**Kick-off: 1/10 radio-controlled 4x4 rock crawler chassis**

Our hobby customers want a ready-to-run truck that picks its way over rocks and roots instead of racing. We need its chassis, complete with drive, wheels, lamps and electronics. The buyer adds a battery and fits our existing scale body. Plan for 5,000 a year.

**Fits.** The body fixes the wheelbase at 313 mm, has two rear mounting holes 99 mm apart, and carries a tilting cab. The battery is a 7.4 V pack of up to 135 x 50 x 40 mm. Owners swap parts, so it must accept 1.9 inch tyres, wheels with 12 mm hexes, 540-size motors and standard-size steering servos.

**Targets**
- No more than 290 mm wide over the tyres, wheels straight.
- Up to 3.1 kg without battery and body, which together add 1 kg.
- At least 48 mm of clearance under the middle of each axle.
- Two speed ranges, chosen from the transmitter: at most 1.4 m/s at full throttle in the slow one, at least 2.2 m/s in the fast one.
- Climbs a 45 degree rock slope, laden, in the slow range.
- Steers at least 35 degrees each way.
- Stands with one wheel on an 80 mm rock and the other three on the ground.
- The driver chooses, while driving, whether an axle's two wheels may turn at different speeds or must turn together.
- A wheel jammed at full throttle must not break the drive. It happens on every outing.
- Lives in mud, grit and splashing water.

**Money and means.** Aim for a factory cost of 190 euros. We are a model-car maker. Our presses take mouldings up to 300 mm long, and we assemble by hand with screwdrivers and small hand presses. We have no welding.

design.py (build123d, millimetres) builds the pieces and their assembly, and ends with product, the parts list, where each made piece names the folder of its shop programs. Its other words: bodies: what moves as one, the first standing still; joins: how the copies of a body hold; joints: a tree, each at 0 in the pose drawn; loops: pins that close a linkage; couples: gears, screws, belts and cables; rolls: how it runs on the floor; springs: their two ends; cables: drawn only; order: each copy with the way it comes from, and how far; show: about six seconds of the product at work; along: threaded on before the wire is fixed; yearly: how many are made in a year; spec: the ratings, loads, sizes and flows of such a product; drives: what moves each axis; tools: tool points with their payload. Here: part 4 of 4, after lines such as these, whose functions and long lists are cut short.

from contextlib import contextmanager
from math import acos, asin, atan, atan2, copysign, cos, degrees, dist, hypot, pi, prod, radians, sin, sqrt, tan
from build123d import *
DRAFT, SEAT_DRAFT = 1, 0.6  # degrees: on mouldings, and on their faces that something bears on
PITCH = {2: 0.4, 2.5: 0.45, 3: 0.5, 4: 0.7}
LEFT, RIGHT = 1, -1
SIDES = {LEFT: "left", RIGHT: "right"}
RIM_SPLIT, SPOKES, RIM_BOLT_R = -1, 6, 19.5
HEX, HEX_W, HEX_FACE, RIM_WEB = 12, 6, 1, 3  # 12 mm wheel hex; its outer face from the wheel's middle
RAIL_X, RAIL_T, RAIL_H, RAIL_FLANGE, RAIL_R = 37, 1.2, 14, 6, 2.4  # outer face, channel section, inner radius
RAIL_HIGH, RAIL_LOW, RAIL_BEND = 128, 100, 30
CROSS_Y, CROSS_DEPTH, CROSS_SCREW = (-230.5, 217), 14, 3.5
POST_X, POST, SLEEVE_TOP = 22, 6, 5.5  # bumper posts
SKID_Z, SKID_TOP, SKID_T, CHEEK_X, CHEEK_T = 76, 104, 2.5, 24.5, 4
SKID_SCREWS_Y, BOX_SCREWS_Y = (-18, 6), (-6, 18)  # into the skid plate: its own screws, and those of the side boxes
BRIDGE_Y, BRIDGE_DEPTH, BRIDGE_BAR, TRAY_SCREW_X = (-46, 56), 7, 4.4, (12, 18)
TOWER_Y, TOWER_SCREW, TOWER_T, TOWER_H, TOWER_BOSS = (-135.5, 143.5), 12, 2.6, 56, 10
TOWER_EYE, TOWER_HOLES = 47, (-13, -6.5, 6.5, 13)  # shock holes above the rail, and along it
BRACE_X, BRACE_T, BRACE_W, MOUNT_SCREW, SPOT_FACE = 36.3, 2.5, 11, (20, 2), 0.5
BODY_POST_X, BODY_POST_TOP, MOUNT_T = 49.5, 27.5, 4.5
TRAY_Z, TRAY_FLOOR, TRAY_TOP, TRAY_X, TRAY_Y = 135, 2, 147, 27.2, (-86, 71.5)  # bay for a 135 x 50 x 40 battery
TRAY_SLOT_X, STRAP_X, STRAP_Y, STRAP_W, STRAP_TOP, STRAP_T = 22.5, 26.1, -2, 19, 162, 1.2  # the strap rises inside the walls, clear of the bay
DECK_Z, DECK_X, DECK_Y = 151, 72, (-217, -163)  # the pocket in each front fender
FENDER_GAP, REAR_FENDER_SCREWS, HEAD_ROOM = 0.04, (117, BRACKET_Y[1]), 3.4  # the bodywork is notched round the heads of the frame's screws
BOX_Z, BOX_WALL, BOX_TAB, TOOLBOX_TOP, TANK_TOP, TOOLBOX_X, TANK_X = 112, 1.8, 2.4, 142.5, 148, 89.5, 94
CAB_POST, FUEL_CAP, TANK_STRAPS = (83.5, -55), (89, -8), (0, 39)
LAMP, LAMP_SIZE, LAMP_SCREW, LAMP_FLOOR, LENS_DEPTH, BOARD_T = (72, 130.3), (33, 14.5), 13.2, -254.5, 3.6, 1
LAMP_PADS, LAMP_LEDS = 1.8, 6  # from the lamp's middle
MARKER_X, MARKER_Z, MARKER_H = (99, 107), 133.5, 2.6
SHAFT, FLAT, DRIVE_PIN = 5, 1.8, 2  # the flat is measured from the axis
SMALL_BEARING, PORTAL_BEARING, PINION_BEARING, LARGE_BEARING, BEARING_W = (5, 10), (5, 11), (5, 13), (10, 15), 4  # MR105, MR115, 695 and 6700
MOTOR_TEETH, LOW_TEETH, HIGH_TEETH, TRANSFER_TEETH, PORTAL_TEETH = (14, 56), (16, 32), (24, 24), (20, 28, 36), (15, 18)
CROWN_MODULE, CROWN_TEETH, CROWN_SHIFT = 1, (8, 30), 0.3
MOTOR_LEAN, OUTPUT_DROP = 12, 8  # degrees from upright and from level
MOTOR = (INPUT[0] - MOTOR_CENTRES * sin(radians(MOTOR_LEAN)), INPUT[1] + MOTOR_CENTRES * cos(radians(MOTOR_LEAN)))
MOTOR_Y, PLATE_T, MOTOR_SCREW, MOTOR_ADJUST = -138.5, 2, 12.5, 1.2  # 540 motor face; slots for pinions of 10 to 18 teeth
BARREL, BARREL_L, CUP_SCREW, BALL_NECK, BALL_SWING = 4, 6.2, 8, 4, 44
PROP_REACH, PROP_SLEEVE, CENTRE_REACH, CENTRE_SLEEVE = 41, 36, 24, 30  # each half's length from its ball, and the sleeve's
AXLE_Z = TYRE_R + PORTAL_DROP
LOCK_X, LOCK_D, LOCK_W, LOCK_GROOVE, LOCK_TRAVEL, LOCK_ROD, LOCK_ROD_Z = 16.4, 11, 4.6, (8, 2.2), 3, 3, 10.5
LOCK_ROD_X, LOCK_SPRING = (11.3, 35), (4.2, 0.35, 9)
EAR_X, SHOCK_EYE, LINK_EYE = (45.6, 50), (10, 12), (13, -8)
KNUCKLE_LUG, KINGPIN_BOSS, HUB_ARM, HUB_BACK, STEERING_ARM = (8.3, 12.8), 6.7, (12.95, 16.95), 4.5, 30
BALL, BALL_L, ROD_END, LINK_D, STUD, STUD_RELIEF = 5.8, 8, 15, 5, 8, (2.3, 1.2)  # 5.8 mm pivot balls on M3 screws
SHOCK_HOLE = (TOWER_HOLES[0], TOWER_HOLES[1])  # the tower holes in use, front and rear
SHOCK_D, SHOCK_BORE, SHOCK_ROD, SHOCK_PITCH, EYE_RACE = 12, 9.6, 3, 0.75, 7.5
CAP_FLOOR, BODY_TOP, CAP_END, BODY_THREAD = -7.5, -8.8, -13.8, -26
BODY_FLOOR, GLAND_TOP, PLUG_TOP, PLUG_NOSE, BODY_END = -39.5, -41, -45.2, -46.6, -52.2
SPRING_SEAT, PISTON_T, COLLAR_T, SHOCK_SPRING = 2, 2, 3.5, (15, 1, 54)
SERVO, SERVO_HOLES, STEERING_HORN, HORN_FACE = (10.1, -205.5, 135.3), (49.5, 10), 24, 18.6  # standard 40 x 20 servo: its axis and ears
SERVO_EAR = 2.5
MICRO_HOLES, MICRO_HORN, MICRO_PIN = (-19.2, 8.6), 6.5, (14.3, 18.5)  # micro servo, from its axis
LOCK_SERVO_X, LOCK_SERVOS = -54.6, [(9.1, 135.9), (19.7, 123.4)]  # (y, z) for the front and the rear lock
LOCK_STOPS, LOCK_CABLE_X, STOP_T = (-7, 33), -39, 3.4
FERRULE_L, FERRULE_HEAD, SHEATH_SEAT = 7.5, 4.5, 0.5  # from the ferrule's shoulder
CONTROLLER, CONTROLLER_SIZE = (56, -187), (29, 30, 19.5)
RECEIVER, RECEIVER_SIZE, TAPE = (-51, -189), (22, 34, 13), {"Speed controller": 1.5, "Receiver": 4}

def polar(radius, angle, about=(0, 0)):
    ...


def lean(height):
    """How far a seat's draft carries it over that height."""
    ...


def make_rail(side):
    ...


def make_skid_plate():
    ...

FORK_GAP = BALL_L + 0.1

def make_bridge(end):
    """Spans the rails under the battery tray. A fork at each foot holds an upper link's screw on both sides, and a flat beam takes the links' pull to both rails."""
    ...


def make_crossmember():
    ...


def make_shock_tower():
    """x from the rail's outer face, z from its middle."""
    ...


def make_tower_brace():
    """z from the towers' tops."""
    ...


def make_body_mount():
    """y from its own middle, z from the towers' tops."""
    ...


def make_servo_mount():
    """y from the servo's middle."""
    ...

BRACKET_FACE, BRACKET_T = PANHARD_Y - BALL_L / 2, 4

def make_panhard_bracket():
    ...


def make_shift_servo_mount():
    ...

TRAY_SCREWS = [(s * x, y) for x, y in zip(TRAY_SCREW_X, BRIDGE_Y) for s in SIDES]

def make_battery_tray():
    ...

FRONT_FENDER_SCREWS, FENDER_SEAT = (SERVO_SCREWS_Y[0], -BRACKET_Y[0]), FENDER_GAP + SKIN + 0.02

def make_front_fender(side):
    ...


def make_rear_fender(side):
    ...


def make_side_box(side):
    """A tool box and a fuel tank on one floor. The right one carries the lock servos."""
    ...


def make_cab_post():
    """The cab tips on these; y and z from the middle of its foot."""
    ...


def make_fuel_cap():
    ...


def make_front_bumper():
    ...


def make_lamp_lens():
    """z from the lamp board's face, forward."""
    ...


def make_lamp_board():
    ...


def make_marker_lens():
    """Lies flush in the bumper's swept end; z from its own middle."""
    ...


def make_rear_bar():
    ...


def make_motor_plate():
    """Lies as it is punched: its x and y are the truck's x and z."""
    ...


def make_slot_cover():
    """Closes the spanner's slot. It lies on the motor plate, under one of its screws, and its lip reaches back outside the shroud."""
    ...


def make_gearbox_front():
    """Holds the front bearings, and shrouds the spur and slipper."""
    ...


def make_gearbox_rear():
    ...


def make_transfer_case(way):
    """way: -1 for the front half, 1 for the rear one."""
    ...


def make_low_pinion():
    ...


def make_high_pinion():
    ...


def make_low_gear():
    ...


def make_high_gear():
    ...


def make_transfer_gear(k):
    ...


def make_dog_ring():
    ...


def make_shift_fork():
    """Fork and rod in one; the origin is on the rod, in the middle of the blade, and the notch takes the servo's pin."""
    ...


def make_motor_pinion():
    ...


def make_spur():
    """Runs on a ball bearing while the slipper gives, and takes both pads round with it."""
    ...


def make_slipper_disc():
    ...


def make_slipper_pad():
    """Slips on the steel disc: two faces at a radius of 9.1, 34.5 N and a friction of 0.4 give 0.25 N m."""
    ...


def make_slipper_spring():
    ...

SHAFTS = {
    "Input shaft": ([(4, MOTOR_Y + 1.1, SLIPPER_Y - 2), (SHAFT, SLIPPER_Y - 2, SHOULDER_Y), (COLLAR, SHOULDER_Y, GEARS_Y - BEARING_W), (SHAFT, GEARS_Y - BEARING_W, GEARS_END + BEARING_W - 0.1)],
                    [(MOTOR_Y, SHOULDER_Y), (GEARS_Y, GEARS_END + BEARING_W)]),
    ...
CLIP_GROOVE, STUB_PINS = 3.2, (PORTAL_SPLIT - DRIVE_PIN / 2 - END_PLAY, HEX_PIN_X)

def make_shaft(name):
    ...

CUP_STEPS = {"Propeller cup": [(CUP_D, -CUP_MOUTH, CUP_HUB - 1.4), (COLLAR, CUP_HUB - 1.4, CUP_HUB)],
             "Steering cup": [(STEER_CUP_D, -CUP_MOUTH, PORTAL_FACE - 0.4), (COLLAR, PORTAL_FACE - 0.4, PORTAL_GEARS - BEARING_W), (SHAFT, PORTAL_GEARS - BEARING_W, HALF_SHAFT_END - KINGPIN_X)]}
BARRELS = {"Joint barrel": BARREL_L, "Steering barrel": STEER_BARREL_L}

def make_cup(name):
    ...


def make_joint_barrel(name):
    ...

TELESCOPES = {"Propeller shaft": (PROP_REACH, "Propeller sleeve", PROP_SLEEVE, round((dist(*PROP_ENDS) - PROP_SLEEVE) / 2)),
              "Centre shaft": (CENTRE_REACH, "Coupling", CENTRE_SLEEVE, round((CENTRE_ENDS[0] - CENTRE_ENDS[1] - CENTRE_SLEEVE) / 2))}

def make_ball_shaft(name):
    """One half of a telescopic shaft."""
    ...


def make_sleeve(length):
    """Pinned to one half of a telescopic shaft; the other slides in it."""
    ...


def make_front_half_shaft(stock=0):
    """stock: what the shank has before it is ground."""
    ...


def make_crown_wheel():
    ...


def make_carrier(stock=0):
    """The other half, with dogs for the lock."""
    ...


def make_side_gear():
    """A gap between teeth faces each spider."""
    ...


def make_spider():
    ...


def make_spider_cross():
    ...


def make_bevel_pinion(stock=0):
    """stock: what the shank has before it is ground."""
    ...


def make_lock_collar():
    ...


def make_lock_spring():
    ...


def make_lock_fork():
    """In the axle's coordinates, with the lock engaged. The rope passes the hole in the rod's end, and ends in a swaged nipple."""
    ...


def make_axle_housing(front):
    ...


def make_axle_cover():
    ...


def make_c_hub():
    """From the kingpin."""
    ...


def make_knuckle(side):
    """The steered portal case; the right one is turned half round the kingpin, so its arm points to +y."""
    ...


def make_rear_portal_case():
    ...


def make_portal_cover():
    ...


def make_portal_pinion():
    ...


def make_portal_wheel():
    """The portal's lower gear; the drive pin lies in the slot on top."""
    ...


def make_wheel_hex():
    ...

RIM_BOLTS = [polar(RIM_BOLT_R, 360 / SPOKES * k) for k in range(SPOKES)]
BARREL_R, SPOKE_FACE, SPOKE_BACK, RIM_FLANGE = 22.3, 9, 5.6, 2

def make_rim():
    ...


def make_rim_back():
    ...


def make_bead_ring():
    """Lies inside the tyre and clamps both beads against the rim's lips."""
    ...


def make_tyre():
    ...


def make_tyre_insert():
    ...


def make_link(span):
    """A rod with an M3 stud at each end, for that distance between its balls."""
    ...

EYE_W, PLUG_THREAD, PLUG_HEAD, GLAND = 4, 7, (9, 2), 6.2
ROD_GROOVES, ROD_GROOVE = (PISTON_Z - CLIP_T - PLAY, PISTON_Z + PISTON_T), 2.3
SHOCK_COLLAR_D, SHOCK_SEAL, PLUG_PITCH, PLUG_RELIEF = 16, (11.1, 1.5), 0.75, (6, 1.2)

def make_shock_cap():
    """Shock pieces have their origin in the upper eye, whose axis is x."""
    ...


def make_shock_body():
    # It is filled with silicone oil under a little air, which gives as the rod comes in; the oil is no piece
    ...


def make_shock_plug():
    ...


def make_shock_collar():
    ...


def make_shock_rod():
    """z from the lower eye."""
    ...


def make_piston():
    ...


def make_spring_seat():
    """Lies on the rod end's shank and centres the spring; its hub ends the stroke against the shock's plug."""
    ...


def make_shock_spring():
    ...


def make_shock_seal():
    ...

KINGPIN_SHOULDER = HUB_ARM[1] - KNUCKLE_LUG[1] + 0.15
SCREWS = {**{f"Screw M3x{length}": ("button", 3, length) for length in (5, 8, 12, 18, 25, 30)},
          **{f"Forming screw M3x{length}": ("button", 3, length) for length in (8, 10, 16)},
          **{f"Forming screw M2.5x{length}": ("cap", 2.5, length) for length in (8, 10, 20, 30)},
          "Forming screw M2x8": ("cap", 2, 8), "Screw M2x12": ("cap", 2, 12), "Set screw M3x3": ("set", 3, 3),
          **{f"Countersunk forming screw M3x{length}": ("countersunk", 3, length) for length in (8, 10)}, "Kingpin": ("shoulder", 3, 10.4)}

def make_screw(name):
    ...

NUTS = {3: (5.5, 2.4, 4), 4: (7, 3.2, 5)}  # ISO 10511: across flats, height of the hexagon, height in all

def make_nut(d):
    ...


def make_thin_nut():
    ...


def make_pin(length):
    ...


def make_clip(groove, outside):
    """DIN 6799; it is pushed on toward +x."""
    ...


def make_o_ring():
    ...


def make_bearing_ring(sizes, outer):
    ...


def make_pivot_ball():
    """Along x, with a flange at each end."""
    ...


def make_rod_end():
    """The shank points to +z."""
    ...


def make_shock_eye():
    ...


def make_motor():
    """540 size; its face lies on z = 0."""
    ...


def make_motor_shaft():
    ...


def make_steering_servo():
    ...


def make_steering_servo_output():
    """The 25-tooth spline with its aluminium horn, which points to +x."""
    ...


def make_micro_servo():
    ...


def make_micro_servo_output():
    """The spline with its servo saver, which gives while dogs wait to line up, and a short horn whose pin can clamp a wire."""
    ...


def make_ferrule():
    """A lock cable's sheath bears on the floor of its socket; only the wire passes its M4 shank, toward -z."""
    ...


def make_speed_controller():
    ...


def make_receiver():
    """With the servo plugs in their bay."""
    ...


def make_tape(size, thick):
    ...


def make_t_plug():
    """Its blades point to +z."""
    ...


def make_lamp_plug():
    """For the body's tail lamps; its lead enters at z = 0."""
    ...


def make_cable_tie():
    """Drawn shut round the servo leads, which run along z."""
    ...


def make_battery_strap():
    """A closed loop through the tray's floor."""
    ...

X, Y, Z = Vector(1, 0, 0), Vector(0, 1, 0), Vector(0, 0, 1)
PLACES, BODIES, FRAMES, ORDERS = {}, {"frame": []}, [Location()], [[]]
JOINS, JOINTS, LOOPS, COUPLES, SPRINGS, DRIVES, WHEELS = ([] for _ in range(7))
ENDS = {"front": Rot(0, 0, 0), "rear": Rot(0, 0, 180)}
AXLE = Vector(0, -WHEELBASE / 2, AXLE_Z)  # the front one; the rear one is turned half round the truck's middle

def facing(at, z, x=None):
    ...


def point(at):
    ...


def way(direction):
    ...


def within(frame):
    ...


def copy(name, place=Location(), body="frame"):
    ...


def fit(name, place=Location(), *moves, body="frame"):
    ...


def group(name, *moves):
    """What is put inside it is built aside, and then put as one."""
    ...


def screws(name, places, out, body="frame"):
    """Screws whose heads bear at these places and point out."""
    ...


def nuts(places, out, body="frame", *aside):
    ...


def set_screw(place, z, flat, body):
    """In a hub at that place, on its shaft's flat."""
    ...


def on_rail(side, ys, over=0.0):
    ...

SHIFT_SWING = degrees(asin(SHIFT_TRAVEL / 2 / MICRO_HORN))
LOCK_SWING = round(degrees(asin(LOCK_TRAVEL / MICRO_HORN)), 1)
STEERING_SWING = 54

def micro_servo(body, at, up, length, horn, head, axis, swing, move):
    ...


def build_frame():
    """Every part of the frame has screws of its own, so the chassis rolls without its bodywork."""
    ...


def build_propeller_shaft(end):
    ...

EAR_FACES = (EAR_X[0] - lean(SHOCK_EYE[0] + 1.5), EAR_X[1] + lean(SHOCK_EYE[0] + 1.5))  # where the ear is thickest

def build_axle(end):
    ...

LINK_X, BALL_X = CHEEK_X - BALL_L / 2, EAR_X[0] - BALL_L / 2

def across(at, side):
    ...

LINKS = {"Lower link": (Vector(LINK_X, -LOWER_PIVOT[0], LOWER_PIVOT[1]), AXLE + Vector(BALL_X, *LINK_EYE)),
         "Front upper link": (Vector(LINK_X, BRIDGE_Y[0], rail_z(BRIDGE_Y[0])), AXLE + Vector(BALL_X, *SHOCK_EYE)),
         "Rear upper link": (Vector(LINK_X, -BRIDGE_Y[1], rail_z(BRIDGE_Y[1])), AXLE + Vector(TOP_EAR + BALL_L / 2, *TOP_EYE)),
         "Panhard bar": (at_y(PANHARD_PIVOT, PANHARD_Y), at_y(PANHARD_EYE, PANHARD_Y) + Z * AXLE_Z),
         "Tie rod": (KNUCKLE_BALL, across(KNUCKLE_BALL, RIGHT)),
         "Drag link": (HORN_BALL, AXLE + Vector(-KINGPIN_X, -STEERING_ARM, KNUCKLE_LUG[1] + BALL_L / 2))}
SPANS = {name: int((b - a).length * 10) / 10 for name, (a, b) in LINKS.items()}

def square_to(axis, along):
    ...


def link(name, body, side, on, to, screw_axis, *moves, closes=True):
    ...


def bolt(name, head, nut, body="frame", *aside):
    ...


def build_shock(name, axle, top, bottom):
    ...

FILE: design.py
def hang_axle(end):
    axle, front, half = f"{end} axle", end == "front", X * BALL_L / 2
    hands, upper = {side: SIDES[side if front else -side] for side in SIDES}, f"{end.title()} upper link"
    cup = build_propeller_shaft(end)
    with group(axle, -Y * 30):
        with within(Pos(AXLE)):
            build_axle(end)
        for side, hand in hands.items():
            _, b = link("Lower link", f"{end} {hand} lower link", side, "frame", axle, X, Y * 15, closes=side == RIGHT)
            bolt("Screw M3x18", b + (half + X * (EAR_X[1] - EAR_X[0])) * side, b - half * side, axle)
            if side == LEFT or not front:
                link(upper, f"{end} {hand} upper link", side, "frame", axle, X, X * side * (-1 if front else 1), Z * 15)
        if not front:
            bolt("Screw M3x25", LINKS[upper][1] + half, across(LINKS[upper][1] + half, RIGHT), axle)
    set_screw(cup, CUP_SCREW, FLAT, f"{end} pinion")
    eye_y = TOWER_Y[0] + SHOCK_HOLE[0] if front else -TOWER_Y[1] - SHOCK_HOLE[1]
    for side, hand in hands.items():
        low, high = LINKS["Lower link"][0], LINKS[upper][0]
        bolt("Screw M3x18", across(low + half + X * CHEEK_T, side), across(low - half, side), "frame", -Y * 25)
        linked = side == LEFT or not front
        if linked:
            bolt("Screw M3x30", across(high + X * (RAIL_X - LINK_X), side), across(high + X * (BALL_L / 2 - FORK_GAP - BRIDGE_BAR), side), "frame", -Y * 15)
        top, bottom = Vector(side * (RAIL_X + TOWER_BOSS + BALL_L / 2), eye_y, RAIL_HIGH + TOWER_EYE), AXLE + Vector(side * (EAR_X[1] + BALL_L / 2), *SHOCK_EYE)
        with group(f"{end} {hand} shock", X * side * 4.5, Z * 110):
            build_shock(f"{end} {hand}", axle, top, bottom)
        screws("Forming screw M3x16", [top + half * side], X * side)
        shared = front and linked  # with the upper link
        bolt("Screw M3x25" if shared else "Screw M3x18", bottom + half * side, Vector(side * (EAR_X[0] - BALL_L * shared), bottom.Y, bottom.Z), axle, Y * 12)


def build_steering():
    half = BALL_L / 2
    a, b = link("Panhard bar", "Panhard bar", LEFT, "frame", "front axle", Y, -Z * 10)
    bolt("Screw M3x18", a - Y * (half + BRACKET_T), a + Y * half, "frame", -X * 20)
    screws("Forming screw M3x16", [b - Y * half], -Y, "front axle")
    left, right = link("Tie rod", "tie rod", LEFT, "left knuckle", "right knuckle", Z, -Y * 30)
    horn, arm = link("Drag link", "drag link", LEFT, "steering servo", "right knuckle", Z, -Y * 30)
    bolt("Screw M3x18", left + Z * (half + KNUCKLE_LUG[1] - KNUCKLE_LUG[0]), left - Z * half, "left knuckle")
    bolt("Screw M3x25", arm + Z * half, right - Z * half, "right knuckle")
    screws("Screw M3x12", [horn - Z * half], -Z, "steering servo")


# ---------------------------------------------------------------- assembly: bodywork, electronics and wheels

def build_lock_servos():
    up = Vector(cos(radians(SEAT_DRAFT)), 0, sin(radians(SEAT_DRAFT)))  # square to the pillars' faces
    for end, (y, z), toward in zip(ENDS, LOCK_SERVOS, (-Y, Y)):
        at = Vector(LOCK_SERVO_X - lean(z - BOX_Z), y, z)
        micro_servo(f"{end} lock servo", at, up, toward, square_to(Z, up), SERVO_EAR, up * toward.Y, LOCK_SWING, up * 25)
        COUPLES.append({"follows": f"{end} lock fork", "drive": f"{end} lock servo", "ratio": LOCK_TRAVEL / LOCK_SWING, "cable": True})
    for (_, z), stop, toward in zip(LOCK_SERVOS, LOCK_STOPS, (-Y, Y)):
        middle = Vector(LOCK_CABLE_X, stop, z + MICRO_HORN)
        fit("Ferrule", facing(middle + toward * STOP_T / 2, toward), toward * 10)
        fit("Thin nut M4", facing(middle - toward * STOP_T / 2, -toward, Z), -toward * 4.5, X * 15)


def build_side(side):
    hand, out = SIDES[side].title(), X * side
    with group(f"{SIDES[side]} side box", out * 30):
        box = fit(f"{hand} side box")
        fit("Cab post", Pos(side * CAB_POST[0], CAB_POST[1], TOOLBOX_TOP), Z * 10)
        screws("Forming screw M3x8", [(side * CAB_POST[0], CAB_POST[1], TOOLBOX_TOP - BOX_WALL)], -Z)
        JOINS.append([fit("Fuel cap", Pos(side * FUEL_CAP[0], FUEL_CAP[1], TANK_TOP), Z * 10), box, "glue"])
        if side == RIGHT:
            build_lock_servos()
    screws("Forming screw M3x10", on_rail(side, BOX_SCREWS_Y, BOX_TAB), out)
    fit(f"{hand} front fender", Location(), out * 45)
    screws("Forming screw M3x10", on_rail(side, FRONT_FENDER_SCREWS, FENDER_SEAT), out)
    fit(f"{hand} rear fender", Location(), out * 45)
    bolted = REAR_FENDER_SCREWS if side == LEFT else REAR_FENDER_SCREWS[:1]
    if side == RIGHT:  # into the rear Panhard bracket
        screws("Forming screw M3x10", on_rail(side, REAR_FENDER_SCREWS[1:], FENDER_SEAT), out)
    screws("Screw M3x8", on_rail(side, bolted, FENDER_SEAT), out)
    nuts(on_rail(side, bolted, -RAIL_T), -out)


def build_bumper():
    bumper = fit("Front bumper")
    for side, flip in zip(SIDES, (0, 180)):
        with within(facing((side * LAMP[0], LAMP_FLOOR, LAMP[1]), -Y, X)):
            fit("Lamp board", Location(), Z * 12)
            fit("Lamp lens", Pos(0, 0, BOARD_T), Z * 12)
            screws("Forming screw M2x8", [(s * LAMP_SCREW, 0, BOARD_T + LENS_DEPTH - 1) for s in SIDES], Z)
        JOINS.append([fit("Marker lens", Pos(0, 0, MARKER_Z) * Rot(0, flip, 0), -Y * 12), bumper, "glue"])


T_PLUG, LAMP_PLUG = facing((35, -216, 174), (0, -0.4, -0.9), X), facing((29, 193, 131), Y, Z)
LOOM = [(-36, -171, 181), (-27, -164, 179), (-8, -150, 178), (10, -148, 174)]  # the servo leads' way over the motor

def build_bodywork():
    for side in SIDES:
        build_side(side)
    top = RAIL_HIGH + TOWER_H
    for y in TOWER_Y:
        fit("Tower brace", Pos(0, y, top), Z * 15)
        screws("Forming screw M3x8", [(s * BRACE_X, y, top + BRACE_T - SPOT_FACE) for s in SIDES], Z)
    face = TOWER_Y[1] + BRACE_W / 2
    fit("Body mount", Pos(0, face + MOUNT_T / 2, top), Y * 15)
    screws("Forming screw M3x10", [(s * MOUNT_SCREW[0], face + MOUNT_T - SPOT_FACE, top + MOUNT_SCREW[1]) for s in SIDES], Y)
    with group("battery tray", Z * 30):
        JOINS.append([fit("Battery tray"), copy("Battery strap", Pos(0, STRAP_Y, 0)), "tie"])  # threaded through two slots and closed by hook and loop
        ORDERS[-1].append({"put": ["Battery strap-1"], "in_place": "threaded"})
    screws("Countersunk forming screw M3x8", [(*at, TRAY_Z + TRAY_FLOOR) for at in TRAY_SCREWS], Z)
    with group("front bumper", -Y * 30):
        build_bumper()
    fit("Rear bar", Location(), Y * 30)
    screws("Forming screw M3x8", [(s * POST_X, y, RAIL_HIGH + SLEEVE_TOP) for y in CROSS_Y for s in SIDES], Z)
    for name, at, fender in (("Speed controller", CONTROLLER, "Left front fender-1"), ("Receiver", RECEIVER, "Right front fender-1")):
        tape = fit(f"{name} tape", Pos(*at, DECK_Z), Z * 30)
        JOINS.extend([[tape, fender, "glue"], [fit(name, Pos(*at, DECK_Z + TAPE[name]), Z * 30), tape, "glue"]])
    fit("T-plug", T_PLUG, Z * 30)  # both plugs hang on their leads
    fit("Lamp plug", LAMP_PLUG, Z * 30)
    for before, at, after in (map(Vector, LOOM[k:k + 3]) for k in (0, 1)):
        along = (at - before).normalized() + (after - at).normalized()
        ORDERS[-1].append({"put": [copy("Cable tie", facing(at + Vector(0, 1.2, 0.3), along, Z.cross(along)))], "in_place": "tied"})


def build_wheel(body):
    with group(body, Z * 45):
        fit("Bead ring", body=body)
        fit("Tyre insert", Location(), Z * 45, body=body)
        tyre = fit("Tyre", Location(), Z * 50, body=body)
        fit("Rim", Location(), Z * 35, body=body)
        fit("Rim back", Location(), -Z * 25, body=body)
        screws("Forming screw M2x8", [(*at, RIM_SPLIT - RIM_FLANGE) for at in RIM_BOLTS], -Z, body)
    fit("Lock nut M4", Pos(0, 0, HEX_FACE + RIM_WEB), Z * 20, body=body)
    return [body, tyre]


def build_truck():
    build_frame()
    wheels = []
    for end, turn in ENDS.items():
        with within(turn):
            hang_axle(end)
    build_steering()
    build_bodywork()
    for body, place in WHEELS:
        with within(place):
            wheels.append(build_wheel(body))
    return wheels


ROLLING = build_truck()


def placed(name, piece):
    return [place * piece for place in PLACES[name]]


if __name__ == "__main__":
    assembly = Compound(children=[
        *placed("Left rail", make_rail(LEFT)),  # Left rail
        *placed("Right rail", make_rail(RIGHT)),  # Right rail
        *placed("Skid plate", make_skid_plate()),  # Skid plate
        *placed("Front bridge", make_bridge(0)),  # Front bridge
        *placed("Rear bridge", make_bridge(1)),  # Rear bridge
        *placed("Crossmember", make_crossmember()),  # Crossmember
        *placed("Shock tower", make_shock_tower()),  # Shock tower
        *placed("Tower brace", make_tower_brace()),  # Tower brace
        *placed("Body mount", make_body_mount()),  # Body mount
        *placed("Servo mount", make_servo_mount()),  # Servo mount
        *placed("Panhard bracket", make_panhard_bracket()),  # Panhard bracket
        *placed("Shift servo mount", make_shift_servo_mount()),  # Shift servo mount
        *placed("Battery tray", make_battery_tray()),  # Battery tray
        *placed("Left front fender", make_front_fender(LEFT)),  # Left front fender
        *placed("Right front fender", make_front_fender(RIGHT)),  # Right front fender
        *placed("Left rear fender", make_rear_fender(LEFT)),  # Left rear fender
        *placed("Right rear fender", make_rear_fender(RIGHT)),  # Right rear fender
        *placed("Left side box", make_side_box(LEFT)),  # Left side box
        *placed("Right side box", make_side_box(RIGHT)),  # Right side box
        *placed("Cab post", make_cab_post()),  # Cab post
        *placed("Fuel cap", make_fuel_cap()),  # Fuel cap
        *placed("Front bumper", make_front_bumper()),  # Front bumper
        *placed("Lamp board", make_lamp_board()),  # Lamp board
        *placed("Lamp lens", make_lamp_lens()),  # Lamp lens
        *placed("Marker lens", make_marker_lens()),  # Marker lens
        *placed("Rear bar", make_rear_bar()),  # Rear bar
        *placed("Motor plate", make_motor_plate()),  # Motor plate
        *placed("Slot cover", make_slot_cover()),  # Slot cover
        *placed("Gearbox front", make_gearbox_front()),  # Gearbox front
        *placed("Gearbox rear", make_gearbox_rear()),  # Gearbox rear
        *placed("Transfer case front", make_transfer_case(-1)),  # Transfer case front
        *placed("Transfer case rear", make_transfer_case(1)),  # Transfer case rear
        *placed("Motor pinion", make_motor_pinion()),  # Motor pinion
        *placed("Spur", make_spur()),  # Spur
        *placed("Slipper disc", make_slipper_disc()),  # Slipper disc
        *placed("Slipper pad", make_slipper_pad()),  # Slipper pad
        *placed("Slipper spring", make_slipper_spring()),  # Slipper spring
        *placed("Low pinion", make_low_pinion()),  # Low pinion
        *placed("High pinion", make_high_pinion()),  # High pinion
        *placed("Low gear", make_low_gear()),  # Low gear
        *placed("High gear", make_high_gear()),  # High gear
        *placed("Dog ring", make_dog_ring()),  # Dog ring
        *placed("Shift fork", make_shift_fork()),  # Shift fork
        *placed("Transfer gear 20", make_transfer_gear(0)),  # Transfer gear 20
        *placed("Transfer gear 28", make_transfer_gear(1)),  # Transfer gear 28
        *placed("Transfer gear 36", make_transfer_gear(2)),  # Transfer gear 36
        *placed("Input shaft", make_shaft("Input shaft")),  # Input shaft
        *placed("Output shaft", make_shaft("Output shaft")),  # Output shaft
        *placed("Transfer input shaft", make_shaft("Transfer input shaft")),  # Transfer input shaft
        *placed("Idler shaft", make_shaft("Idler shaft")),  # Idler shaft
        *placed("Transfer output shaft", make_shaft("Transfer output shaft")),  # Transfer output shaft
        *placed("Rear half shaft", make_shaft("Rear half shaft")),  # Rear half shaft
        *placed("Stub axle", make_shaft("Stub axle")),  # Stub axle
        *placed("Propeller cup", make_cup("Propeller cup")),  # Propeller cup
        *placed("Steering cup", make_cup("Steering cup")),  # Steering cup
        *placed("Coupling", make_sleeve(CENTRE_SLEEVE)),  # Coupling
        *placed("Centre shaft", make_ball_shaft("Centre shaft")),  # Centre shaft
        *placed("Joint barrel", make_joint_barrel("Joint barrel")),  # Joint barrel
        *placed("Steering barrel", make_joint_barrel("Steering barrel")),  # Steering barrel
        *placed("Propeller shaft", make_ball_shaft("Propeller shaft")),  # Propeller shaft
        *placed("Propeller sleeve", make_sleeve(PROP_SLEEVE)),  # Propeller sleeve
        *placed("Front half shaft", make_front_half_shaft()),  # Front half shaft
        *placed("Bevel pinion", make_bevel_pinion()),  # Bevel pinion
        *placed("Crown wheel", make_crown_wheel()),  # Crown wheel
        *placed("Carrier", make_carrier()),  # Carrier
        *placed("Side gear", make_side_gear()),  # Side gear
        *placed("Spider", make_spider()),  # Spider
        *placed("Spider cross", make_spider_cross()),  # Spider cross
        *placed("Lock collar", make_lock_collar()),  # Lock collar
        *placed("Lock fork", make_lock_fork()),  # Lock fork
        *placed("Lock spring", make_lock_spring()),  # Lock spring
        *placed("Front axle housing", make_axle_housing(True)),  # Front axle housing
        *placed("Rear axle housing", make_axle_housing(False)),  # Rear axle housing
        *placed("Axle cover", make_axle_cover()),  # Axle cover
        *placed("C-hub", make_c_hub()),  # C-hub
        *placed("Left knuckle", make_knuckle(LEFT)),  # Left knuckle
        *placed("Right knuckle", make_knuckle(RIGHT)),  # Right knuckle
        *placed("Rear portal case", make_rear_portal_case()),  # Rear portal case
        *placed("Portal cover", make_portal_cover()),  # Portal cover
        *placed("Portal pinion", make_portal_pinion()),  # Portal pinion
        *placed("Portal wheel", make_portal_wheel()),  # Portal wheel
        *placed("Wheel hex", make_wheel_hex()),  # Wheel hex
        *placed("Rim", make_rim()),  # Rim
        *placed("Rim back", make_rim_back()),  # Rim back
        *placed("Bead ring", make_bead_ring()),  # Bead ring
        *placed("Tyre insert", make_tyre_insert()),  # Tyre insert
        *placed("Tyre", make_tyre()),  # Tyre
        *placed("Lower link", make_link(SPANS["Lower link"])),  # Lower link
        *placed("Front upper link", make_link(SPANS["Front upper link"])),  # Front upper link
        *placed("Rear upper link", make_link(SPANS["Rear upper link"])),  # Rear upper link
        *placed("Panhard bar", make_link(SPANS["Panhard bar"])),  # Panhard bar
        *placed("Tie rod", make_link(SPANS["Tie rod"])),  # Tie rod
        *placed("Drag link", make_link(SPANS["Drag link"])),  # Drag link
        *placed("Shock cap", make_shock_cap()),  # Shock cap
        *placed("Shock seal", make_shock_seal()),  # Shock seal
        *placed("Shock body", make_shock_body()),  # Shock body
        *placed("Shock plug", make_shock_plug()),  # Shock plug
        *placed("Shock collar", make_shock_collar()),  # Shock collar
        *placed("Shock rod", make_shock_rod()),  # Shock rod
        *placed("Piston", make_piston()),  # Piston
        *placed("Spring seat", make_spring_seat()),  # Spring seat
        *placed("Shock spring", make_shock_spring()),  # Shock spring
        *placed("Motor", make_motor()),  # Motor
        *placed("Motor shaft", make_motor_shaft()),  # Motor shaft
        *placed("Steering servo", make_steering_servo()),  # Steering servo
        *placed("Steering servo output", make_steering_servo_output()),  # Steering servo output
        *placed("Micro servo", make_micro_servo()),  # Micro servo
        *placed("Micro servo output", make_micro_servo_output()),  # Micro servo output
        *placed("Ferrule", make_ferrule()),  # Ferrule
        *placed("Speed controller", make_speed_controller()),  # Speed controller
        *placed("Receiver", make_receiver()),  # Receiver
        *placed("Speed controller tape", make_tape(CONTROLLER_SIZE, TAPE["Speed controller"])),  # Speed controller tape
        *placed("Receiver tape", make_tape(RECEIVER_SIZE, TAPE["Receiver"])),  # Receiver tape
        *placed("T-plug", make_t_plug()),  # T-plug
        *placed("Lamp plug", make_lamp_plug()),  # Lamp plug
        *placed("Cable tie", make_cable_tie()),  # Cable tie
        *placed("Battery strap", make_battery_strap()),  # Battery strap
        *placed("Rod end", make_rod_end()),  # Rod end
        *placed("Pivot ball", make_pivot_ball()),  # Pivot ball
        *placed("Shock eye", make_shock_eye()),  # Shock eye
        *placed("O-ring", make_o_ring()),  # O-ring
        *placed("Shock eye ball", make_pivot_ball()),  # Shock eye ball
        *placed("Small bearing", make_bearing_ring(SMALL_BEARING, True)),  # Small bearing
        *placed("Small bearing inner ring", make_bearing_ring(SMALL_BEARING, False)),  # Small bearing inner ring
        *placed("Portal bearing", make_bearing_ring(PORTAL_BEARING, True)),  # Portal bearing
        *placed("Portal bearing inner ring", make_bearing_ring(PORTAL_BEARING, False)),  # Portal bearing inner ring
        *placed("Pinion bearing", make_bearing_ring(PINION_BEARING, True)),  # Pinion bearing
        *placed("Pinion bearing inner ring", make_bearing_ring(PINION_BEARING, False)),  # Pinion bearing inner ring
        *placed("Large bearing", make_bearing_ring(LARGE_BEARING, True)),  # Large bearing
        *placed("Large bearing inner ring", make_bearing_ring(LARGE_BEARING, False)),  # Large bearing inner ring
        *placed("Pin 2x8", make_pin(8)),  # Pin 2x8
        *placed("Pin 2x10", make_pin(10)),  # Pin 2x10
        *placed("Pin 2x12", make_pin(12)),  # Pin 2x12
        *placed("E-clip 3.2", make_clip(CLIP_GROOVE, 7)),  # E-clip 3.2
        *placed("E-clip 2.3", make_clip(ROD_GROOVE, 6)),  # E-clip 2.3
        *placed("Lock nut M3", make_nut(3)),  # Lock nut M3
        *placed("Lock nut M4", make_nut(4)),  # Lock nut M4
        *placed("Thin nut M4", make_thin_nut()),  # Thin nut M4
        *placed("Screw M2x12", make_screw("Screw M2x12")),  # Screw M2x12
        *placed("Screw M3x5", make_screw("Screw M3x5")),  # Screw M3x5
        *placed("Screw M3x8", make_screw("Screw M3x8")),  # Screw M3x8
        *placed("Screw M3x12", make_screw("Screw M3x12")),  # Screw M3x12
        *placed("Screw M3x18", make_screw("Screw M3x18")),  # Screw M3x18
        *placed("Screw M3x25", make_screw("Screw M3x25")),  # Screw M3x25
        *placed("Screw M3x30", make_screw("Screw M3x30")),  # Screw M3x30
        *placed("Set screw M3x3", make_screw("Set screw M3x3")),  # Set screw M3x3
        *placed("Forming screw M2x8", make_screw("Forming screw M2x8")),  # Forming screw M2x8
        *placed("Forming screw M2.5x8", make_screw("Forming screw M2.5x8")),  # Forming screw M2.5x8
        *placed("Forming screw M2.5x10", make_screw("Forming screw M2.5x10")),  # Forming screw M2.5x10
        *placed("Forming screw M2.5x20", make_screw("Forming screw M2.5x20")),  # Forming screw M2.5x20
        *placed("Forming screw M2.5x30", make_screw("Forming screw M2.5x30")),  # Forming screw M2.5x30
        *placed("Forming screw M3x8", make_screw("Forming screw M3x8")),  # Forming screw M3x8
        *placed("Forming screw M3x10", make_screw("Forming screw M3x10")),  # Forming screw M3x10
        *placed("Forming screw M3x16", make_screw("Forming screw M3x16")),  # Forming screw M3x16
        *placed("Countersunk forming screw M3x8", make_screw("Countersunk forming screw M3x8")),  # Countersunk forming screw M3x8
        *placed("Countersunk forming screw M3x10", make_screw("Countersunk forming screw M3x10")),  # Countersunk forming screw M3x10
        *placed("Kingpin", make_screw("Kingpin")),  # Kingpin
    ])

# ---------------------------------------------------------------- pieces

NYLON, BLACK, STEEL, DARK, BRIGHT = "PA6-GF30", "black plastic", "alloy steel 42CrMo4", "blackened steel", "steel"
MADE = {
    ("steel DC01", "black paint"): ["Left rail", "Right rail"],
    (NYLON, BLACK): ["Skid plate", "Front bridge", "Rear bridge", "Crossmember", "Shock tower", "Tower brace", "Body mount", "Servo mount", "Panhard bracket",
                     "Shift servo mount", "Battery tray", "Cab post", "Front bumper", "Rear bar", "Slot cover", "Gearbox front", "Gearbox rear", "Transfer case front",
                     "Transfer case rear", "Front axle housing", "Rear axle housing", "Axle cover", "C-hub", "Left knuckle", "Right knuckle", "Rear portal case",
                     "Portal cover", "Rim", "Rim back", "Bead ring", "Spring seat"],
    ("ABS", BLACK): ["Left front fender", "Right front fender", "Left rear fender", "Right rear fender", "Left side box", "Right side box", "Fuel cap"],
    ("PC", "clear"): ["Lamp lens", "Marker lens"],
    ("FR4", "white plastic"): ["Lamp board"],
    ("acetal (POM)", "white plastic"): ["Spur", "Piston"],
    ("rubber NR", "black rubber"): ["Tyre"],
    ("foam", "grey foam"): ["Tyre insert"],
    ("rubber NBR", "black rubber"): ["Shock seal"],
    ("bakelite", "brown plastic"): ["Slipper pad"],  # a fibre-filled phenolic friction grade
    ("aluminium 5052-H32", "aluminium"): ["Motor plate"],
    ("aluminium 6061-T6", "aluminium"): ["Shock cap", "Shock body", "Shock plug", "Shock collar", "Coupling", "Propeller sleeve"],
    ("aluminium A380", "aluminium"): ["Wheel hex"],
    ("steel DC01", DARK): ["Slipper disc"],
    ("sintered steel", BRIGHT): ["Low pinion", "High pinion", *[f"Transfer gear {teeth}" for teeth in TRANSFER_TEETH], "Portal pinion", "Portal wheel"],
    ("case-hardening steel 16MnCr5", BRIGHT): ["Motor pinion", "Low gear", "High gear", "Dog ring", "Shift fork", "Bevel pinion", "Crown wheel", "Carrier", "Side gear", "Spider",
                                               "Spider cross", "Lock collar", "Lock fork"],
    (STEEL, DARK): [*SHAFTS, *CUP_STEPS, *BARRELS, *TELESCOPES, "Front half shaft"],
    ("stainless steel 303", "stainless steel"): [*LINKS, "Shock rod"],
    ("spring steel", DARK): ["Shock spring", "Slipper spring", "Lock spring"],
}


def thread(d, start, end, male=False, at=(0, 0), pitch=None):
    return {"male": male, "d": d, "pitch": pitch or PITCH[d], "from": [*at, start], "to": [*at, end]}


def bought(name, material, finish, grams, *threads):
    return {"bought": name, "material": material, "finish": finish, "grams": grams, **({"threads": list(threads)} if threads else {})}


def screw_entry(name):
    head, d, length = SCREWS[name]
    if name.startswith(("Screw", "Set")):
        return {"bought": f"{dict(button='ISO7380', cap='ISO4762', set='ISO4026')[head]} M{d}x{length}", "finish": DARK}
    start = {"countersunk": -1.5, "shoulder": -KINGPIN_SHOULDER}.get(head, 0)
    return bought(f"thread-forming {head} screw for plastics M{d}x{length}", "steel", DARK, round(0.006 * d * d * (length + 1.5 * d), 2), thread(d, start, -length, True, pitch=-PITCH[d]))


MOTOR_NAME, BALL_END, SHOCK_EYE_NAME = "brushed DC motor 540, 35 turns, 7.4 V, 13000 rpm", "rod end M3 with 5.8 mm pivot ball", "spherical plain bearing 3 x 7.5 h5, with 5.8 mm pivot ball"
STEERING_NAME, MICRO_NAME = "hobby servo standard 60 g, digital, 6 V, 2 N m, with aluminium horn", "hobby servo micro 13 g, metal gears, 6 V, 0.18 N m, with servo-saver horn and wire clamp"
BOUGHT = {
    **{name: screw_entry(name) for name in SCREWS},
    **{f"Lock nut M{d}": {"bought": f"ISO10511 M{d}", "finish": "zinc steel"} for d in NUTS},
    "Thin nut M4": {"bought": "ISO4035 M4", "finish": "zinc steel"},
    **{f"Pin 2x{length}": bought(f"hardened dowel pin 2 m6 x {length}, steel, ISO 8734", "hardened steel, 60 HRC", "ground steel", 0.025 * length) for length in (8, 10, 12)},
    **{f"E-clip {groove}": {"bought": f"DIN6799 {groove}"} for groove in (CLIP_GROOVE, ROD_GROOVE)},
    "O-ring": {"bought": "ORING 2.8x1.9"},
    "Small bearing": bought("sealed ball bearing MR105-2RS, 5 x 10 x 4", "bearing steel", BRIGHT, 0.8),
    "Small bearing inner ring": bought("sealed ball bearing MR105-2RS, 5 x 10 x 4", "bearing steel", BRIGHT, 0.4),
    "Portal bearing": bought("sealed ball bearing MR115-2RS, 5 x 11 x 4", "bearing steel", BRIGHT, 1.1),
    "Portal bearing inner ring": bought("sealed ball bearing MR115-2RS, 5 x 11 x 4", "bearing steel", BRIGHT, 0.4),
    "Pinion bearing": bought("sealed ball bearing 695-2RS, 5 x 13 x 4", "bearing steel", BRIGHT, 1.9),
    "Pinion bearing inner ring": bought("sealed ball bearing 695-2RS, 5 x 13 x 4", "bearing steel", BRIGHT, 0.4),
    "Large bearing": bought("sealed ball bearing 6700-2RS, 10 x 15 x 4", "bearing steel", BRIGHT, 1.2),
    "Large bearing inner ring": bought("sealed ball bearing 6700-2RS, 10 x 15 x 4", "bearing steel", BRIGHT, 0.7),
    "Rod end": bought(BALL_END, "nylon", BLACK, 0.5, thread(3, ROD_END, ROD_END - STUD - 0.5)),
    "Pivot ball": bought(BALL_END, "stainless steel", "stainless steel", 0.6),
    "Shock eye": bought(SHOCK_EYE_NAME, "bearing steel", BRIGHT, 0.7),
    "Shock eye ball": bought(SHOCK_EYE_NAME, "stainless steel", "stainless steel", 0.6),
    "Motor": bought(MOTOR_NAME, "steel", "zinc steel", 156, *[thread(3, 0, -4, at=(s * MOTOR_SCREW, 0)) for s in SIDES]),
    "Motor shaft": bought(MOTOR_NAME, "steel", BRIGHT, 4),
    "Steering servo": bought(STEERING_NAME, "nylon", BLACK, 57),
    "Steering servo output": bought(STEERING_NAME, "aluminium", "black paint", 5, thread(3, HORN_FACE, HORN_FACE - 4, at=(STEERING_HORN, 0))),
    "Micro servo": bought(MICRO_NAME, "nylon", BLACK, 12),
    "Micro servo output": bought(MICRO_NAME, "steel", BRIGHT, 1),
    "Ferrule": bought("threaded ferrule M4 with a seat for a 2 mm Bowden sheath", "brass", "nickel", 1.7, thread(4, 0, -FERRULE_L, True)),
    "Speed controller": bought("brushed speed controller 7.4 to 11.1 V, 60 A, with 6 V 5 A regulator, drag brake, and over-current, thermal and low-voltage cut-off", "ABS", BLACK, 36),
    "Receiver": bought("radio receiver 2.4 GHz, 6 channels, 6 V, with failsafe and lamp outputs", "ABS", BLACK, 10),
    "Speed controller tape": bought("double-sided foam tape 1.5 mm", "foam", "black foam", 0.3),
    "Receiver tape": bought("double-sided foam pad 4 mm", "foam", "black foam", 0.4),
    "T-plug": bought("T-plug, male, 50 A", "nylon", "#a8323e plastic", 2),
    "Lamp plug": bought("two-pin socket housing 2.54 mm, 3 A", "nylon", "#a8323e plastic", 0.3),
    "Cable tie": bought("cable tie 2.5 x 100, cut short", "nylon", BLACK, 0.1),
    "Battery strap": bought("hook-and-loop strap 19 x 250", "fabric", "black fabric", 3),
}
PIECES = {**{name: {"folder": name.lower().replace(" ", "_").replace("-", "_"), "material": material, "finish": finish} for (material, finish), names in MADE.items() for name in names}, **BOUGHT}
PIECES["Shock body"]["threads"] = [thread(SHOCK_D, BODY_TOP, BODY_THREAD, True, pitch=SHOCK_PITCH), thread(PLUG_THREAD, BODY_END, PLUG_NOSE, pitch=PLUG_PITCH)]
PIECES["Shock cap"]["threads"] = [thread(SHOCK_D, CAP_END, BODY_TOP, pitch=SHOCK_PITCH)]
PIECES["Shock collar"]["threads"] = [thread(SHOCK_D, 0, COLLAR_T, pitch=SHOCK_PITCH)]
PIECES["Shock plug"]["threads"] = [thread(PLUG_THREAD, PLUG_NOSE, BODY_END + PLUG_RELIEF[1], True, pitch=PLUG_PITCH)]

# ---------------------------------------------------------------- cables
# Supply rails:
#   7.4 V from the buyer's 2S pack, through the T-plug (50 A) and 14 AWG leads to the speed controller (60 A). Pulling the plug isolates everything.
#   There is no fuse: the controller cuts off at over-current, over-heat, and 3 V a cell.
#   Motor: 12 A when the slipper gives and 33 A stalled, from the controller's bridge by the blue and the yellow 16 AWG lead. The controller brakes it; it has no encoder.
#   6 V, 5 A from the controller's regulator, by its three-core lead to the receiver, and from there by three-core 22 AWG leads to the
#   steering servo (2.6 A stalled) and the shift and lock servos (0.6 A each), and by two-core leads to the lamp boards (30 mA each) and the body's tail lamps.
#   Each servo senses its own position. There is no stop button: without a signal, the receiver's failsafe sets the throttle to neutral.

CABLES = []


def cable(d, colour, *points, shift=(0, 0, 0)):
    """points: (x, y, z) on the frame, or (x, y, z, body)."""
    spots = [Vector(p[:3]) + Vector(shift) for p in points]
    runs = [(b - a).normalized() for a, b in zip(spots, spots[1:])]
    headings = [runs[0], *[(a + b).normalized() for a, b in zip(runs, runs[1:])], runs[-1]]
    CABLES.append({"d": d, "finish": colour, "through": [[(*p, "frame")[3], point(at), way(to)] for p, at, to in zip(points, spots, headings)]})


def lead(channel, colours, *points):
    """From a plug of the receiver, along the loom over the motor, and on through these points."""
    x, y, z = RECEIVER[0] + 2.9 * channel - 7.25, RECEIVER[1] + RECEIVER_SIZE[1] / 2 - 7, DECK_Z + TAPE["Receiver"] + RECEIVER_SIZE[2] + 6
    lane = Vector(0, 2.7 * (channel % 3) - 2.7, 1.6 - 2.6 * (channel // 3))
    loom = [(x, y, z), (x + 0.5, y + 0.5, z + 8 - channel), *[tuple(Vector(at) + lane) for at in LOOM[:len(LOOM) if channel in (0, 1, 2) else 2]]]
    for k, colour in enumerate(colours):
        cable(1.2, f"{colour} plastic", *loom, *points, shift=(0, 1.2 * k, 0))


SERVO_WIRES, LAMP_WIRES = ("orange", "red", "#5a3320"), ("red", "black")
lead(0, SERVO_WIRES, (27, -156, 170), (29, -180, 162), (29, -198, 154), (26, -206, 152), (20, -206.5, 152))  # steering servo
lead(1, ("white", "red", "black"), (28, -162, 175), (37, -186, 178), (39, -201, 170), (46, -210, 163), (56, -212, 160), (60, -208, 162), (60, -201.5, 164))  # controller
lead(2, LAMP_WIRES, (22, -143, 168), (27, -128, 152), (28, -106, 143), (39, -87, 139), (44, -58, 138), (43, 0, 138), (41, 53, 138), (36, 72, 137), (29.6, 88, 135), (30.5, 100, 132.2), (32.3, 116, 132.2), (32.3, 172, 132.2), tuple((LAMP_PLUG * Pos(0, 0, 1)).position))  # tail lamps
lead(3, SERVO_WIRES, (-20, -150, 170), (-19.5, -142.5, 159), (-19.5, -144, 153), (-19.5, -149.5, 151))  # shift servo
for channel, (y, z), end in zip((4, 5), LOCK_SERVOS, (-1, 1)):
    lead(channel, SERVO_WIRES, (-24, -140, 162), (-25, -112, 148), (-40, -84, 143), (-45, -40, 132), (-48, -14, z - 3), (-58, -8, z), (-66, -5, z), (-67, y - 6.5 if end < 0 else 2.5, z))
for side in SIDES:
    for k, colour in enumerate(LAMP_WIRES):
        start = [(-49 + k, -177, 174), (-42, -176, 179), (-34, -184, 168), (-30, -200, 150), (-28, -222, 141)]
        across_bumper = [(-15, -243, 138), (10, -246, 136), (40, -246, 133)] if side == LEFT else [(-38, -244, 135)]
        cable(1, f"{colour} plastic", *start, *across_bumper, (side * 62, -246, 131), (side * LAMP[0] + LAMP_PADS * (2 * k - 1), -250, LAMP[1]), (side * LAMP[0] + LAMP_PADS * (2 * k - 1), LAMP_FLOOR - 0.2, LAMP[1]))
cable(3.4, "red rubber", *[tuple((T_PLUG * Pos(-3.3, 0, z)).position) for z in (-2, -10)], (31, -201, 189), (36, -185, 192), (49, -175, 191), (63, -174, 183), (67, -174.5, 166))
cable(3.4, "black rubber", *[tuple((T_PLUG * Pos(3.4, 0, z)).position) for z in (-2, -10)], (37, -203, 193), (38, -185, 196), (43, -174, 186), (45, -174.5, 166))
for side, colour, x in ((RIGHT, "#3c5ac8 rubber", 54), (LEFT, "yellow rubber", 60.5)):
    tab_x, tab_z = polar(side * 11.8, MOTOR_LEAN, MOTOR)
    over_motor = [(38, -168, 178), (22, -160, 171), (8, -168, 166)] if side == RIGHT else [(44, -165, 173), (30, -168, 166), (24, -178, 161)]
    cable(2.8, colour, (x, -174.5, 166), (x - 3, -173, 175), *over_motor, (tab_x + side, -190.5, tab_z + 16), (tab_x + side, MOTOR_Y - 53, tab_z))
cable(1.1, "light grey plastic", (-58, -205.5, 164), (-58, -210, 169), (-58, -209, 182), (-58, -208, 196), (-58, -202, 204), (-60, -197, 192), (-60, -204, 177), (-60, -211, 163), (-58, -213, 153))  # aerial; its end is free
LOCK_ROUTES = {"front": [(-38, -40, 141), (-40, -66, 143), (-27, -91, 143), (10, -97, 143), (35, -101.5, 138), (43.5, -112, 125), (38.5, -130, 112.5)],
               "rear": [(-38, 56, 133), (-34, 72, 137), (-28.5, 88, 135), (-28, 110, 127), (-27, 128, 120.5)]}
LOCK_LOOPS = {"front": [(39.5, -15.5, 32), (48.5, -23.5, 29.5), (59.5, -23, 24)], "rear": [(15, -8.5, 22), (23, -33, 13.5), (43, -43, 10.5)]}  # the slack, from the axle
LOCK_BENDS = {"front": (13, 120, 150), "rear": (20.5, 160, 180)}  # the sheath's arc into the axle's ferrule: its radius, its angle, and its plane's angle from +y


def lock_bend(radius, angle, plane):
    arc = [polar(radius, a - 90, (EAR_FACES[1] + FERRULE_HEAD, radius)) for a in range(angle, 0, -20)]
    return [(x, *polar(aside, plane, (0, LOCK_ROD_Z))) for x, aside in arc]


# Each lock cable is a 7 x 7 stainless rope in a coiled sheath with a PTFE liner
for (end, route), (y, z), stop, side in zip(LOCK_ROUTES.items(), LOCK_SERVOS, LOCK_STOPS, SIDES):
    on_axle = lambda x, v, w, body="axle": (side * x, side * (AXLE.Y + v), AXLE_Z + w, f"{end} {body}")
    sheath = [(LOCK_CABLE_X, stop - side * (STOP_T / 2 + SHEATH_SEAT), z + MICRO_HORN), (LOCK_CABLE_X, stop - side * 9, z + MICRO_HORN), *route,  # from one ferrule's seat to the other's
              *[on_axle(*at) for at in LOCK_LOOPS[end] + lock_bend(*LOCK_BENDS[end])], *[on_axle(EAR_FACES[1] + x, 0, LOCK_ROD_Z) for x in (FERRULE_HEAD, SHEATH_SEAT)]]
    cable(2, "#d8d8e0 plastic", *sheath)
    cable(0.6, "steel", (LOCK_CABLE_X, y, z + MICRO_HORN, f"{end} lock servo"), *sheath, on_axle(LOCK_ROD_X[1] - 1.5, 0, LOCK_ROD_Z, "lock fork"))

SHOCK_RODS = [f"{end} {hand} shock rod" for end in ENDS for hand in SIDES.values()]
MASTERS = dict.fromkeys(["transfer output", "steering servo", "shift servo", *[f"{end} lock servo" for end in ENDS], "front left side gear", "rear right side gear", *SHOCK_RODS], 0)
for entry in JOINTS:
    if entry["name"] in MASTERS:
        entry["after"] = {**{name: 0 for name in MASTERS if name != entry["name"]}, **entry.get("after", {})}
AXLE_RATIO = prod(b / a for a, b in (CROWN_TEETH, PORTAL_TEETH))  # 4.5; from the motor it is 64.8 in low gear and 32.4 in high


def scene(seconds, turns, steering=0, shocks=(0, 0, 0, 0), shift=0, locks=0):
    """turns: of the wheels. shocks: how far each is pushed in, front left to rear right."""
    move = {**MASTERS, "transfer output": round(-360 * AXLE_RATIO * turns), "steering servo": steering, "shift servo": shift, **dict(zip(SHOCK_RODS, shocks))}
    return {"move": move | {f"{end} lock servo": locks for end in ENDS}, "seconds": seconds}


SHOW = [scene(0.5, 0, shift=round(2 * SHIFT_SWING, 1), locks=LOCK_SWING), scene(0.5, 0), scene(1.2, 0.15, STEERING_SWING - 10), scene(1.4, 0.35, 10 - STEERING_SWING),
        scene(1.2, 0.5, 10 - STEERING_SWING, (14, 4, 4, 14)), scene(1.2, 0.65)]

product = {
    "name": "4x4 crawler chassis",
    "yearly": 5000,
    "pieces": PIECES,
    "bodies": BODIES,
    "joins": JOINS,
    "joints": JOINTS,
    "loops": LOOPS,
    "couples": COUPLES,
    "springs": SPRINGS,
    "drives": DRIVES,
    "tools": [{"on": "Battery tray-1", "at": [0, 0, TRAY_Z + TRAY_FLOOR], "payload_kg": 1}],  # the battery, and the body, which rests on its posts
    "rolls": {"along": [0, -1, 0], "wheels": ROLLING[:1], "driven_by": ROLLING[0][0]},
    "cables": CABLES,
    "order": ORDERS[0],
    "show": SHOW,
    "spec": {"volts": 7.4, "grams": 2600},
}
